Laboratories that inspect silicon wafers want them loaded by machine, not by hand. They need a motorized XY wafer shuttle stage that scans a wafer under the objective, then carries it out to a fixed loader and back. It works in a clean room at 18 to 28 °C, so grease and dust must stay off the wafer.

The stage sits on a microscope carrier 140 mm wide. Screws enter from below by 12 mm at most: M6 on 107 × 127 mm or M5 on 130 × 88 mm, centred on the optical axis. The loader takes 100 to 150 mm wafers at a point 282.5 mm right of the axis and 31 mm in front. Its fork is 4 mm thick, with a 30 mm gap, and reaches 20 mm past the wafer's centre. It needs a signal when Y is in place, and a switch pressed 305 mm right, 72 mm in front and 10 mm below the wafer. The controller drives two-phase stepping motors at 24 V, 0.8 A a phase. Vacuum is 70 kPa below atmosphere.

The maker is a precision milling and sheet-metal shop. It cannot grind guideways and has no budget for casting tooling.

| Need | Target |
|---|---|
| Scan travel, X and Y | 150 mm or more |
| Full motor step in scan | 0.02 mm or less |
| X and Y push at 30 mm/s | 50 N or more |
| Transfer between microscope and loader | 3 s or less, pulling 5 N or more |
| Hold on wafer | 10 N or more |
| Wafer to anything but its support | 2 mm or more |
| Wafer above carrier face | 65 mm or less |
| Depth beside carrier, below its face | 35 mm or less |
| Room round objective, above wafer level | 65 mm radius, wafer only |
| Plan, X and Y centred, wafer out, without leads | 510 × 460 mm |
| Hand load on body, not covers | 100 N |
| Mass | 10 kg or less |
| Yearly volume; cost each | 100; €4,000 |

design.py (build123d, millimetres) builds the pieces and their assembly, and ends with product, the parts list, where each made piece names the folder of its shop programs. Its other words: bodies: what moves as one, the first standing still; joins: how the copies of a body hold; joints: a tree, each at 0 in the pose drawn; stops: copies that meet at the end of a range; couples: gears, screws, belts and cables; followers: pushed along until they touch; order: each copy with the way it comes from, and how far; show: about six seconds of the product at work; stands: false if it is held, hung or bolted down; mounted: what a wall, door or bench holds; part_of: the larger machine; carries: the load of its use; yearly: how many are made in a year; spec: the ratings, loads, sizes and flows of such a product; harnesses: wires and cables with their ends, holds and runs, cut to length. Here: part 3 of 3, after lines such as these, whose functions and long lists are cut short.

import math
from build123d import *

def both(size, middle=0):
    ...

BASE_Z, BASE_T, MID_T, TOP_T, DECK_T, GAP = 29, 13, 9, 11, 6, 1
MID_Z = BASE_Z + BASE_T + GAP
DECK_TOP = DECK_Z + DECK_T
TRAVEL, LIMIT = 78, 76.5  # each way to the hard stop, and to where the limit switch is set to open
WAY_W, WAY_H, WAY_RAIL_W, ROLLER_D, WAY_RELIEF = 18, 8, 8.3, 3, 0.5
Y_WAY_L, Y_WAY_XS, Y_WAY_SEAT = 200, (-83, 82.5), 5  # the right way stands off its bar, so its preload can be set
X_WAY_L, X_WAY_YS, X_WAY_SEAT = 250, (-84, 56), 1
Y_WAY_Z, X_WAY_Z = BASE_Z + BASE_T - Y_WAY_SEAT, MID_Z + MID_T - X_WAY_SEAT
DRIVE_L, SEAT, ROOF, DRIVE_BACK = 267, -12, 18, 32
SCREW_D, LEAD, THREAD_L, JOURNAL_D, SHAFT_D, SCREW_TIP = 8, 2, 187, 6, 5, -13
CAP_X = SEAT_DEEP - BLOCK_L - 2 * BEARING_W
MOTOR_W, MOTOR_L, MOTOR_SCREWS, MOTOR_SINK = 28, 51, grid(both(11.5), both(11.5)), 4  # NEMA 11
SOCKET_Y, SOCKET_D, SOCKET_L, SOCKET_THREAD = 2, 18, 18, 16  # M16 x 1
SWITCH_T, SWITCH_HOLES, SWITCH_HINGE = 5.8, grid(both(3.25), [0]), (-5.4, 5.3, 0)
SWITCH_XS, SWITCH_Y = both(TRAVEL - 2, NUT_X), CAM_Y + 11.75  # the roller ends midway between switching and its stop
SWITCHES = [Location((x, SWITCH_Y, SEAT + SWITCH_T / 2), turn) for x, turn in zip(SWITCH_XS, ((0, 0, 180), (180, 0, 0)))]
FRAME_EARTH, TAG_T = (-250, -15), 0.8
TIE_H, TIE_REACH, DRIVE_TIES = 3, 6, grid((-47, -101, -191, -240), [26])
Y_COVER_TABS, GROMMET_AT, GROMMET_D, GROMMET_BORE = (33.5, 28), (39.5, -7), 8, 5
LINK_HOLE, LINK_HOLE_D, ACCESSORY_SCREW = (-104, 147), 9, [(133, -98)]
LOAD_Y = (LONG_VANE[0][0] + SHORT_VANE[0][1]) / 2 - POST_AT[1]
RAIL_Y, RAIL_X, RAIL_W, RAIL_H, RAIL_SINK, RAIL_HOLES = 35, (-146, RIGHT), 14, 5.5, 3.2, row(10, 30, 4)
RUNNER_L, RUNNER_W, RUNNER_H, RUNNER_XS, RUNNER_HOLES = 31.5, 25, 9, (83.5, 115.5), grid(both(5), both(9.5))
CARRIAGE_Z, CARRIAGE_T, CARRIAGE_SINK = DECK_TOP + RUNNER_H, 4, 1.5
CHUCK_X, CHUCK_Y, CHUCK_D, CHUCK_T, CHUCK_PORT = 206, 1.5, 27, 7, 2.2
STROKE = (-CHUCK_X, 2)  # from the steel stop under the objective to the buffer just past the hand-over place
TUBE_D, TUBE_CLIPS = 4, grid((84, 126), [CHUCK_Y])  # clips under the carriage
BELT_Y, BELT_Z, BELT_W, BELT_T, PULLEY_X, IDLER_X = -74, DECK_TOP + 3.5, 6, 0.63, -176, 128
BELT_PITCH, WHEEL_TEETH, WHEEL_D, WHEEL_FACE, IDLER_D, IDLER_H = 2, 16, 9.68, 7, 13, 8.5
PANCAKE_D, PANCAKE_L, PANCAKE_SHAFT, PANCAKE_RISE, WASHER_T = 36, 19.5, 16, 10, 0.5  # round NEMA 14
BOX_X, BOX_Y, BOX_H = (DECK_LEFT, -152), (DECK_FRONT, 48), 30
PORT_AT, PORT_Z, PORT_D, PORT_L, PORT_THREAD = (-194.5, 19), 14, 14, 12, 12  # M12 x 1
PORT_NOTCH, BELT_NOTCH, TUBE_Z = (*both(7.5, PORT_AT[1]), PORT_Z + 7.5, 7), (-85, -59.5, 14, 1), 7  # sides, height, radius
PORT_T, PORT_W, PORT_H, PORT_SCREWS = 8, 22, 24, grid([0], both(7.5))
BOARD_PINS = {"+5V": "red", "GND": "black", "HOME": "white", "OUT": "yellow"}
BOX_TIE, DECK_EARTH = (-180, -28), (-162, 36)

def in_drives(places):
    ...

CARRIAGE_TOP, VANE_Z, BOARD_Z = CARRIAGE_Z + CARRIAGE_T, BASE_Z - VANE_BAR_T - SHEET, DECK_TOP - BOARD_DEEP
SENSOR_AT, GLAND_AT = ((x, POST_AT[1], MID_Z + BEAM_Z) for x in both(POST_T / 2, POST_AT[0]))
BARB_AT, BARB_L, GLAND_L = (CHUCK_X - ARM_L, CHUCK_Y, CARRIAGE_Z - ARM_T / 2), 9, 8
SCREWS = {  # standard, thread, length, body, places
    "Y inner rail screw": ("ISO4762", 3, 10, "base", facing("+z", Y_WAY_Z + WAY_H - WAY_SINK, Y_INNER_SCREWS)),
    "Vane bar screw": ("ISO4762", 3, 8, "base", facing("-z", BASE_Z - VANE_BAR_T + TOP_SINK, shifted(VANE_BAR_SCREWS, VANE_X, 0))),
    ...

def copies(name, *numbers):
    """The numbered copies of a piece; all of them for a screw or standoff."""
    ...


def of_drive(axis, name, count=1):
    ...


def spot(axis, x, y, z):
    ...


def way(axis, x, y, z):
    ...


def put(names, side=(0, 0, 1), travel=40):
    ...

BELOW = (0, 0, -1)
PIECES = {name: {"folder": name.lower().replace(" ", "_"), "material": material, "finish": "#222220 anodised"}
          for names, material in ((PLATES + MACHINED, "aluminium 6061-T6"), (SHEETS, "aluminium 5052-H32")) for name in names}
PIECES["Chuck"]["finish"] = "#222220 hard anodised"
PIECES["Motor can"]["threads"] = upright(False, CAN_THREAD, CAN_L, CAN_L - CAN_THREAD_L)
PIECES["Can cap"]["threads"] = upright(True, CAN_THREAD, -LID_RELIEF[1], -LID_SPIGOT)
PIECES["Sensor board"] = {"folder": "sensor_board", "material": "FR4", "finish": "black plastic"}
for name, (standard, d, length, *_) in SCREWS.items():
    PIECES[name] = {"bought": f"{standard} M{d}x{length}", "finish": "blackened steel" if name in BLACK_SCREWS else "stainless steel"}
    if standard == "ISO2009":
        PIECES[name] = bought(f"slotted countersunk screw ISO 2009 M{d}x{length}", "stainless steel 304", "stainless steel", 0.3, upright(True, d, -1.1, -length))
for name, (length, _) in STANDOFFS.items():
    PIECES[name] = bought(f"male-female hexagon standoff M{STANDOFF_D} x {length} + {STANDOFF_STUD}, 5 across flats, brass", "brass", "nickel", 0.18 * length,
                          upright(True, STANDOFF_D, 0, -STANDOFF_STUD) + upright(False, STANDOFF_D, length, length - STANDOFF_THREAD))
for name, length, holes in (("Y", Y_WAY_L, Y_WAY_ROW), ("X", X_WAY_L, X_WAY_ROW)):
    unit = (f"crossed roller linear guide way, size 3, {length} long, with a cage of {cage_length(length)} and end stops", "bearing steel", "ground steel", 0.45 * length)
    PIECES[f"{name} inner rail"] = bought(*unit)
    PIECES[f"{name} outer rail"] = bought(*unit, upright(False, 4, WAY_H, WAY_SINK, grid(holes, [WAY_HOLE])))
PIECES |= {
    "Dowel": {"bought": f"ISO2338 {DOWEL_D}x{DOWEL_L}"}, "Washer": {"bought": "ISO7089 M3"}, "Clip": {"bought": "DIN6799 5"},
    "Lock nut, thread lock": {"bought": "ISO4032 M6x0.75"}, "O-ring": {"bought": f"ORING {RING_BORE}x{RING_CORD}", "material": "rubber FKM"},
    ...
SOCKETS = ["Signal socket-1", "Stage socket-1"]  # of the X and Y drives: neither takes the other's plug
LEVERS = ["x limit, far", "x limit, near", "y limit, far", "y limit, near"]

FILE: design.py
BODIES = {
    "base": ["Base plate-1"],
    "middle": ["Middle plate-1", "Sensor bracket-1", "Load sensor-1", "Cable gland-1", "Y bed-1", "X cover-1", "Y cover-1", "Y lid-1", "Grommet-1",
               "Long standoff-4", "Short standoff-3", *SOCKETS, *copies("Tie mount", *range(1, 9)), *copies("Sled washer", *range(1, 9))]
    + [c for name in ("Dowel", "Switch sled", "Limit switch", "Fixed bearing outer ring") for c in copies(name, 1, 2, 3, 4)]
    + [c for name in ("Guide bar", "Y outer rail", "X inner rail", "Motor block", "Bearing cap", "Tail block", "End plate", "Tail bearing outer ring",
                      "Motor mount", "Motor", "Motor can", "Can cap", "Lead cover") for c in copies(name, 1, 2)],
    "top": [f"{name}-1" for name in ("Top plate", "X nut bracket", "Ball nut", "Shuttle plate", "Profile rail", "Shuttle motor", "Idler stud",
                                     "Idler bracket", "Belt", "Sensor board", "Socket block", "Shuttle socket", "Box tie mount", "Motor box",
                                     "Belt cover", "Sensor cover", "Stop pin", "Buffer")]
    + [c for name in ("X outer rail", "End sensor", "Tube bush", "Short standoff", "Lower standoff", "Upper standoff") for c in copies(name, 1, 2)]
    + copies("Long standoff", 1, 2, 3) + copies("Jack pad", 1, 2, 3) + copies("Washer", *range(1, 6)),
    "shuttle": [f"{name}-1" for name in ("Carriage", "Chuck arm", "Chuck", "O-ring", "Barb", "Finger", "Flag", "Belt clamp", "Belt screw, thread lock")]
    + copies("Runner block", 1, 2) + copies("Tube clip", 1, 2),
    "pulley": ["Pulley-1", "Shuttle motor shaft-1"],
    "idler": ["Idler-1"],
    **{f"{name} screw": [f"{piece}-{axis + 1}" for piece in ("Ball screw", "Tail bearing inner ring", "Clip", "Lock nut, thread lock", "Coupling", "Motor shaft")]
       + of_drive(axis, "Fixed bearing inner ring", 2) for axis, name in enumerate("xy")},
    **{name: [f"Switch lever-{n}"] for n, name in enumerate(LEVERS, 1)}}
for name, screw in SCREWS.items():
    BODIES[screw[3]] += copies(name)


def drive_steps(axis):
    """A screw drive is built aside, set on its seat, and given its switches and socket."""
    def own(name, count=1):
        return of_drive(axis, name, count)

    tag = "XY"[axis]
    nose, tail, top = way(axis, 1, 0, 0), way(axis, -1, 0, 0), way(axis, 0, 0, 1)
    return [
        {"group": f"{tag} motor", "steps": [
            {"put": own("Motor mount")}, put(own("Motor") + own("Motor shaft"), nose), put(own("Motor screw, thread lock", 4), tail)]},
        {"group": f"{tag} drive", "steps": [
            {"put": own("Ball screw") + own("Ball nut")}, put([f"{tag} nut bracket-1"], tail, 120), put(f"{tag} nut screw", nose, 140),
            put(own("Bearing cap"), nose, 50),
            *[put(list(rings), nose, 50) for rings in zip(own("Fixed bearing inner ring", 2), own("Fixed bearing outer ring", 2))],
            put(own("Lock nut, thread lock"), nose), put(own("Motor block"), nose, 50), put(own("Cap screw, thread lock", 4), tail, 20),
            put(own("Tail bearing inner ring") + own("Tail bearing outer ring"), tail), put(own("Clip"), way(axis, 0, -1, 0)),
            put(own("Tail block"), tail), put(own("Coupling"), nose), put([f"@{tag} motor"], nose), put(own("Mount screw", 2), tail, 14),
            put(own("Motor can"), nose, 70), put(own("Can screw", 4), nose, 80), put(own("Can cap"), nose)]},
        put([f"@{tag} drive"], top), put(own("Block screw", 4), top),
        put(own("Switch sled", 2), top), put(own("Sled washer", 4), top), put(own("Sled screw", 4), top),
        *[put(list(unit), top) for unit in zip(own("Limit switch", 2), own("Switch lever", 2))],
        put(own("Switch screw", 4), top), put(own("Tie mount", 4), top), put(own("Tie screw", 4), top),
        put(own("End plate"), tail), put(own("End plate screw", 2), tail), put(own("End set screw, thread lock", 2), top), put([SOCKETS[axis]], tail)]


# Sockets, standoffs, buffer and the idler's stud go in with thread lock too; the outer rails are tightened once their preload is set
# The grommet is on the link before that is soldered, and the endless belt is round both wheels before they are set down
ORDER = [
    {"put": ["Base plate-1"]}, *[put([f"Y inner rail-{n}", f"Y outer rail-{n}"]) for n in (1, 2)], put("Y inner rail screw"),
    {"group": "middle plate", "steps": [
        {"put": ["Middle plate-1"]}, put(copies("Dowel", 1, 2, 3, 4), BELOW), put(["Guide bar-1", "Guide bar-2", "Y bed-1"], BELOW),
        put("Bar screw", BELOW), put("Accessory screw", BELOW)]},
    put(["@middle plate"]), put("Y outer rail screw"), put("Y preload screw, thread lock", (1, 0, 0), 70),
    {"group": "load sensor", "steps": [
        {"put": ["Sensor bracket-1"]}, put(["Cable gland-1"], (1, 0, 0)), put(["Load sensor-1"], (-1, 0, 0)), put("Sensor screw", (-1, 0, 0))]},
    put(["Vane bar-1"], BELOW), put("Vane bar screw", BELOW), put(["Long vane-1", "Short vane-1"], BELOW), put("Vane screw", BELOW),
    put(["@load sensor"], (1, 0, 0), 70), put("Sensor bracket screw"),
    *[put([f"X inner rail-{n}", f"X outer rail-{n}"]) for n in (1, 2)], put("X inner rail screw"),
    *drive_steps(1), put("Y tab screw", BELOW), put(["Long standoff-4", "Short standoff-3"], BELOW), *drive_steps(0), put("Frame earth screw"),
    *[put(of_drive(axis, *piece), way(axis, 0, 1, 0)) for axis in (0, 1) for piece in (("Lead cover", 1), ("Lead cover screw", 2))],
    put(["Top plate-1"]), put("X outer rail screw"), put("X preload screw, thread lock", (0, -1, 0)), put("X tab screw"), put(copies("Jack pad", 1, 2, 3)),
    put(["Y cover-1"], BELOW, 50), put("Y cover screw", BELOW), put(["Grommet-1"], (0, 1, 0)), put(["Y lid-1"], (0, -1, 0), 300), put("Y lid screw"),
    put(["X cover-1"]), put("X cover screw"), put("X cover rear screw", (0, 1, 0)),
    {"group": "shuttle motor", "steps": [
        {"put": ["Shuttle motor-1", "Shuttle motor shaft-1"]}, put(["Pulley-1"], BELOW),
        put(["Pulley screw, thread lock-1"], (1, 0, 0)), put(["Pulley screw, thread lock-2"], (0, 1, 0))]},
    {"group": "sensor board", "steps": [{"put": ["Sensor board-1"]}, put(copies("End sensor", 1, 2))]},
    {"group": "idler", "steps": [{"put": ["Idler bracket-1"]}, put(["Idler stud-1", "Idler-1"], BELOW)]},
    {"group": "shuttle plate", "steps": [
        {"put": ["Shuttle plate-1"]}, put(["Stop pin-1"]), put(copies("Lower standoff") + copies("Short standoff", 1, 2)), put(["@shuttle motor"]),
        put(["@idler"]), {"put": ["Belt-1"], "in_place": "threaded"}, put("Upper standoff"), put(copies("Washer", 4, 5)), put("Tension screw"),
        put(["Buffer-1"]), put(["Profile rail-1", "Runner block-1", "Runner block-2"]), put(copies("Rail screw")[:7]),
        put(copies("Rail screw")[7:]) | {"aside": {block: (-100, 0, 0) for block in copies("Runner block", 1, 2)}},
        put(["@sensor board"]), put("Board screw"), put(["Box tie mount-1"]), put("Box tie screw"),
        put(["Socket block-1"]), put("Socket block screw", BELOW), put(["Shuttle socket-1"], (-1, 0, 0)), put("Deck earth screw")]},
    put(["@shuttle plate"]), put(copies("Washer", 1, 2, 3)), put("Levelling screw, thread lock"), put("Jack screw, thread lock"),
    put(["Sensor cover-1"]), put("Sensor cover screw"),
    {"group": "chuck arm", "steps": [
        {"put": ["Chuck-1"]}, put(["O-ring-1"], BELOW), put(["Chuck arm-1"], BELOW), put("Chuck screw", BELOW), put(["Barb-1"], (-1, 0, 0))]},
    {"group": "carriage", "steps": [
        {"put": ["Carriage-1"]}, put(["@chuck arm"], BELOW), put("Arm screw", BELOW), put(["Finger-1", "Tube clip-1", "Tube clip-2"], BELOW),
        put("Finger screw", BELOW), put("Tube clip screw", BELOW), put(["Flag-1"]), put("Flag screw")]},
    put(["Belt clamp-1"]), put(["Belt screw, thread lock-1"], (0, 1, 0), 20), put(["@carriage"]), put("Carriage screw, thread lock"), put("Clamp screw"),
    put(copies("Long standoff", 1, 2, 3)), put(["Belt cover-1"]), put("Belt cover screw"),
    {"group": "motor box", "steps": [{"put": ["Motor box-1"]}, put(["Tube bush-1"], (-1, 0, 0)), put(["Tube bush-2"], (1, 0, 0))]},
    put(["@motor box"]), put("Box screw")]

COILS = {"A+": "black", "A-": "green", "B+": "red", "B-": "blue"}


def motor_wires(motor, socket, amps):
    return [[f"{motor} {net}", f"{motor}.{pin}", f"{socket[0]}.{socket[1] + pin}", f"AWG26 {colour}", amps] for pin, (net, colour) in enumerate(COILS.items(), 1)]


def motor_plug(axis, out, mate):
    return {"by": "PicoBlade 4", "body": "middle", "at": spot(axis, -16, 25, 0), "out": way(axis, out, 0, 0), "row": way(axis, 0, 0, 1), "mates": mate}


def motor_leads(axis):
    """The leads run under the lead cover to an inline plug; they pass the can's slot as early as the can goes on"""
    motor = f"{'xy'[axis]} motor"
    return {"name": motor.capitalize(), "after": SOCKETS[0], "wires": motor_wires(motor, ("plug", 0), 0.67),
            "ends": {motor: {"on": f"Motor-{axis + 1}", "by": "lead", "at": spot(axis, 55, MOTOR_W / 2, 0), "out": way(axis, 0, 1, 0),
                             "row": way(axis, 0, 0, 1), "pitch": 1.1}, "plug": motor_plug(axis, 1, f"Drives.{motor}")},
            "runs": [[motor, 78, spot(axis, 46, 22.7, 0), spot(axis, 5, 22.7, 0), "plug"]]}


def drive_harness():
    """Both motors end on the male Y socket, the limit switches and the frame on the female X socket; a sleeved link joins the drives."""
    ends, holds, runs, wires = {}, {}, [], []
    for axis, tag in enumerate("xy"):
        nose, top = way(axis, 1, 0, 0), way(axis, 0, 0, 1)
        motor, socket, fork, *ties = (f"{tag} {name}" for name in ("motor", "socket", "fork", "tie 1", "tie 2", "tie 3", "tie 4"))
        ends[motor] = motor_plug(axis, -1, f"{tag.upper()} motor.plug")
        ends[socket] = {"on": SOCKETS[axis], "by": "solder", "at": spot(axis, 3 - DRIVE_L, SOCKET_Y, 0), "out": nose, "row": top,
                        "pitch": 1.4, "fitted_in_place": True, "keyed": ("10 contacts, female", "8 pins, male")[axis]}
        holds[fork] = {"at": spot(axis, -246, 26, -3), "along": nose}
        for tie, mount, (x, y) in zip(ties, of_drive(axis, "Tie mount", 4), DRIVE_TIES):
            holds[tie] = {"tie": mount, "at": spot(axis, x + TIE_REACH, y, SEAT + TIE_H + 1.7), "along": nose}
        runs += [[motor, 27, ties[0], 59, spot(axis, SWITCH_XS[1], 23, 0), ties[1], 92, ties[2],
                  54, spot(axis, SWITCH_XS[0], 23, 0), ties[3], 14, fork, 33, spot(axis, -252, 12, 0), socket]]
        wires += motor_wires(motor, ("y socket", 4 * axis), 0.67)
        for n, (end, x, tie, length) in enumerate(zip(("far", "near"), SWITCH_XS, (ties[3], ties[1]), (23, 36))):
            switch = f"{tag} {end}"
            ends[switch] = {"on": f"Limit switch-{2 * axis + n + 1}", "by": "solder", "at": spot(axis, x, SWITCH_Y + 3.5, SEAT + SWITCH_T / 2 + 1),
                            "out": top, "row": nose, "pitch": 10, "fitted_in_place": True}
            runs.append([switch, length, tie])
            wires += [[f"{switch} {net}", f"{switch}.{pin}", f"x socket.{4 * axis + 2 * n + pin}", f"AWG28 {colour}", 0.01]
                      for pin, net, colour in ((1, "COM", "white"), (2, "NC", "yellow"))]
    runs.append({"via": ["x fork", 142, (*LINK_HOLE, MID_Z + MID_T), (*LINK_HOLE, MID_Z), (-129, 134, 35), (-152, 129, 31), (-168, 119, 29),
                         spot(1, -DRIVE_L, *GROMMET_AT), "y fork"], "cover": "sleeve"})
    ends["frame"] = {"on": "Frame earth screw-1", "by": "ring M2.5", "at": spot(0, *FRAME_EARTH, SEAT), "out": (0, 1, 0), "row": (0, 0, 1)}
    runs.append(["frame", 34, spot(0, -249, 5, -4), "x socket"])
    wires.append(["FRAME", "frame.1", "x socket.9", "AWG26 green-yellow"])
    return {"name": "Drives", "after": SOCKETS[0], "ends": ends, "holds": holds, "runs": runs, "wires": wires}


# The frame wires drain static: earth points and the seats of rail and runner blocks are masked from the anodising
HARNESSES = [
    motor_leads(0), motor_leads(1), drive_harness(),
    {"name": "Shuttle", "after": "Shuttle socket-1",
     "ends": {"shuttle motor": {"on": "Shuttle motor-1", "by": "lead", "at": (PULLEY_X, BELT_Y + PANCAKE_D / 2, DECK_TOP + 24),
                                "out": (0, 1, 0), "row": (1, 0, 0), "pitch": 1.1},
              "board": {"board": "Sensor board-1", "ref": "J1"},
              "deck": {"on": "Deck earth screw-1", "by": "ring M2.5", "at": (*DECK_EARTH, DECK_TOP), "out": (0, -1, 0), "row": (0, 0, 1)},
              "socket": {"on": "Shuttle socket-1", "by": "solder", "at": (PORT_AT[0] + PORT_T / 2 + 3, PORT_AT[1], DECK_TOP + PORT_Z),
                         "out": (1, 0, 0), "row": (0, 1, 0), "pitch": 1}},
     "holds": {"tie": {"tie": "Box tie mount-1", "at": (BOX_TIE[0], BOX_TIE[1] + TIE_REACH, DECK_TOP + TIE_H + 1.4), "along": (0, 1, 0)}},
     "runs": [["shuttle motor", 45, "tie", 55, (-174, CHUCK_Y, DECK_TOP + 16), "socket"],
              ["board", 95, (-170, 60, BOARD_Z + 2), (-182, 48, BOARD_Z + 1.5), (-178, 32, DECK_TOP + 5), "socket"],
              ["deck", 40, (-167, 17, DECK_TOP + 10), "socket"]],
     "wires": motor_wires("shuttle motor", ("socket", 0), 0.65) + [["FRAME", "deck.1", "socket.9", "AWG26 green-yellow"]]
     + [[net, f"board.{pin}", f"socket.{4 + pin}", f"AWG28 {colour}", 0.03] for pin, (net, colour) in enumerate(BOARD_PINS.items(), 1)]},
    {"name": "Load sensor", "after": "Cable gland-1",
     "ends": {"sensor": {"on": "Load sensor-1", "by": "solder", "at": SENSOR_AT, "out": (1, 0, 0), "pitch": 2.54, "fitted_in_place": True},
              "loader": {"by": "open", "at": (400, 50, 35), "out": (-0.8, 0.6, 0)}},  # fixed on the loader
     "holds": {"gland": {"by": "Cable gland-1", "at": (GLAND_AT[0] + GLAND_L / 2, *GLAND_AT[1:]), "along": (1, 0, 0), "after": "Sensor screw-1"}},
     "runs": [["sensor", 13, "gland", 325, (229, 58, 15), (287, 76, 12), (350, 76, 15), "loader"]],
     "cables": [{"kind": "3x0.14 grey flex cable", "d": 3, "from": "sensor", "to": "loader",
                 "cores": [["+5V", "1", "1", "brown", 0.02], ["LOAD", "2", "2", "black", 0.01], ["GND", "3", "3", "blue", 0.02]]}]},
    {"name": "Vacuum", "after": "Tube clip screw-1",  # Shore 98A; threaded through the motor box as that goes on, and slides in it
     "ends": {"chuck": {"on": "Barb-1", "by": "fitting", "at": (BARB_AT[0] - BARB_L, *BARB_AT[1:]), "out": (-1, 0, 0)},
              "valve": {"by": "open", "at": (-245, 350, 30), "out": (-0.8, -0.6, 0)}},  # fixed beside the microscope; the loop takes the travel
     "holds": {f"clip {n}": {"by": f"Tube clip-{n}", "at": (x - TIE_REACH, y, CARRIAGE_Z - TIE_H - TUBE_D / 2), "along": (1, 0, 0)}
               for n, (x, y) in enumerate(TUBE_CLIPS, 1)},
     "runs": [["chuck", 27.3, "clip 2", 42.1, "clip 1", 780, *[(x, CHUCK_Y, DECK_TOP + TUBE_Z) for x in BOX_X[::-1]],
               (-225, 4, 76), (-270, 25, 65), (-320, 90, 40), (-335, 230, 20), "valve"]],
     "cables": [{"kind": "clear PU hose", "d": TUBE_D, "from": "chuck", "to": "valve"}]}]

SCREW_TURN, BELT_TURN = LEAD / 360, -BELT_PITCH * WHEEL_TEETH / 360  # mm a degree
product = {
    "name": "Motorized XY wafer shuttle stage",
    "yearly": 100,
    "part_of": "wafer inspection microscope", "stands": False, "mounted": ["Base plate-1"],
    "pieces": PIECES, "bodies": BODIES, "order": ORDER, "harnesses": HARNESSES,
    "joins": [[f"Dowel-{n}", "Middle plate-1", "press"] for n in (1, 2, 3, 4)] + [["Stop pin-1", "Shuttle plate-1", "press"]]
    + [[f"Jack pad-{n}", "Top plate-1", "glue"] for n in (1, 2, 3)]
    + [[f"Coupling-{n}", f"{shaft}-{n}", "clamp"] for n in (1, 2) for shaft in ("Ball screw", "Motor shaft")]
    + [[f"End sensor-{n}", "Sensor board-1", "solder"] for n in (1, 2)]
    + [[f"Tube bush-{n}", "Motor box-1", "snap"] for n in (1, 2)] + [["Grommet-1", "Y cover-1", "snap"]],
    "joints": [
        {"name": "y", "type": "slide", "on": "base", "moves": "middle", "at": (Y_WAY_XS[1], 0, Y_WAY_Z + WAY_H / 2), "axis": (0, 1, 0), "range": both(TRAVEL)},
        {"name": "x", "type": "slide", "on": "middle", "moves": "top", "at": (0, X_WAY_YS[1], X_WAY_Z + WAY_H / 2), "axis": (1, 0, 0), "range": both(TRAVEL)},
        {"name": "shuttle", "type": "slide", "on": "top", "moves": "shuttle", "at": (RUNNER_XS[0], RAIL_Y, DECK_TOP + RAIL_H), "axis": (1, 0, 0), "range": STROKE},
        *[{"name": f"{name} screw", "type": "hinge", "on": "middle", "moves": f"{name} screw", "at": spot(axis, CAP_X, 0, 0), "axis": way(axis, -1, 0, 0),
           "range": both(TRAVEL / SCREW_TURN)} for axis, name in enumerate("xy")],
        {"name": "pulley", "type": "hinge", "on": "top", "moves": "pulley", "at": (PULLEY_X, BELT_Y, BELT_Z), "axis": (0, 0, 1),
         "range": sorted(end / BELT_TURN for end in STROKE)},
        {"name": "idler", "type": "hinge", "on": "top", "moves": "idler", "at": (IDLER_X, BELT_Y, BELT_Z), "axis": (0, 0, 1)},
        *[{"name": name, "type": "hinge", "on": "middle", "moves": name, "at": tuple((place * Pos(SWITCH_HINGE)).position),
           "axis": tuple(-place.z_axis.direction), "range": (0, 10.5)} for name, place in zip(LEVERS, in_drives(SWITCHES))]],
    "couples": [
        {"follows": "x", "drive": "x screw", "ratio": SCREW_TURN, "between": ["Ball nut-1", "Ball screw-1"]},
        {"follows": "y", "drive": "y screw", "ratio": SCREW_TURN, "between": ["Ball nut-2", "Ball screw-2"]},
        {"follows": "idler", "drive": "pulley", "between": ["Idler-1", "Pulley-1"], "belt": "Belt-1"},
        {"follows": "shuttle", "drive": "pulley", "ratio": BELT_TURN, "between": ["Belt clamp-1", "Pulley-1"], "belt": "Belt-1"}],
    "followers": [{"joint": name, "between": [f"Switch lever-{n}", f"{name[0].upper()} nut bracket-1"], "toward": -1} for n, name in enumerate(LEVERS, 1)],
    "stops": [
        {"joint": "x", "at": -TRAVEL, "between": ["X nut bracket-1", "Tail block-1"]}, {"joint": "x", "at": TRAVEL, "between": ["X nut bracket-1", "Motor block-1"]},
        {"joint": "y", "at": -TRAVEL, "between": ["Y nut bracket-1", "Tail block-2"]}, {"joint": "y", "at": TRAVEL, "between": ["Y nut bracket-1", "Motor block-2"]},
        *[{"joint": "shuttle", "at": end, "between": ["Belt clamp-1", stop]} for end, stop in zip(STROKE, ("Stop pin-1", "Buffer-1"))]],
    "carries": [{"on": ["Shuttle plate-1"], "newtons": 100}, {"on": ["Chuck-1"], "newtons": 5}],

    "spec": {
        "size": [450, 412, 103], "grams": 9000, "volts": 24, "watts": 15, "range_c": [18, 28], "wafer": 150,
        "mates": [["Chuck-1", "wafer chuck 150", (CHUCK_X, CHUCK_Y, CARRIAGE_Z + CHUCK_T), (0, 0, 1)], ["Base plate-1", "M5"], ["Base plate-1", "M6"]],
        "vacuum": ["Chuck-1", "Chuck arm-1", "O-ring-1", "Barb-1"], "mbar": 300,
        # 0.7 bar below the room's pressure
        "flows": [{"of": "air", "bar": 0.7, "in": (CHUCK_X, CHUCK_Y, CARRIAGE_Z + CHUCK_T - 1.5), "out": (BARB_AT[0] - BARB_L + 1, *BARB_AT[1:]), "bore": 1.5}],
        # running torque: a third of the holding torque on the screws at 1200 rpm, half on the shuttle at 260 rpm
        "work": [*[{"drive": f"{name} screw", "by": "motor", "out": name, "travel": 152, "newtons": 50, "rated": 40} for name in "xy"],
                 {"drive": "pulley", "by": "motor", "out": "shuttle", "travel": CHUCK_X, "newtons": 5, "rated": 60}]},
    "show": [
        {"move": {"x screw": LIMIT / SCREW_TURN, "y screw": LOAD_Y / SCREW_TURN}, "seconds": 0.7},
        {"move": {"pulley": STROKE[0] / BELT_TURN}, "seconds": 1.5},
        {"move": {"x screw": 70 / SCREW_TURN, "y screw": -70 / SCREW_TURN}, "seconds": 1},
        {"move": {"y screw": LIMIT / SCREW_TURN}, "seconds": 1},
        {"move": {"x screw": -LIMIT / SCREW_TURN}, "seconds": 1},
        # the run to the loader, X and Y at 60 mm/s: the shuttle waits 40 short of its place until Y has arrived
        {"move": {"x screw": -LOAD_Y / SCREW_TURN, "y screw": LOAD_Y / SCREW_TURN, "pulley": -40 / BELT_TURN}, "seconds": 1.82},
        {"move": {"x screw": LIMIT / SCREW_TURN, "pulley": 0}, "seconds": 0.73}],
}
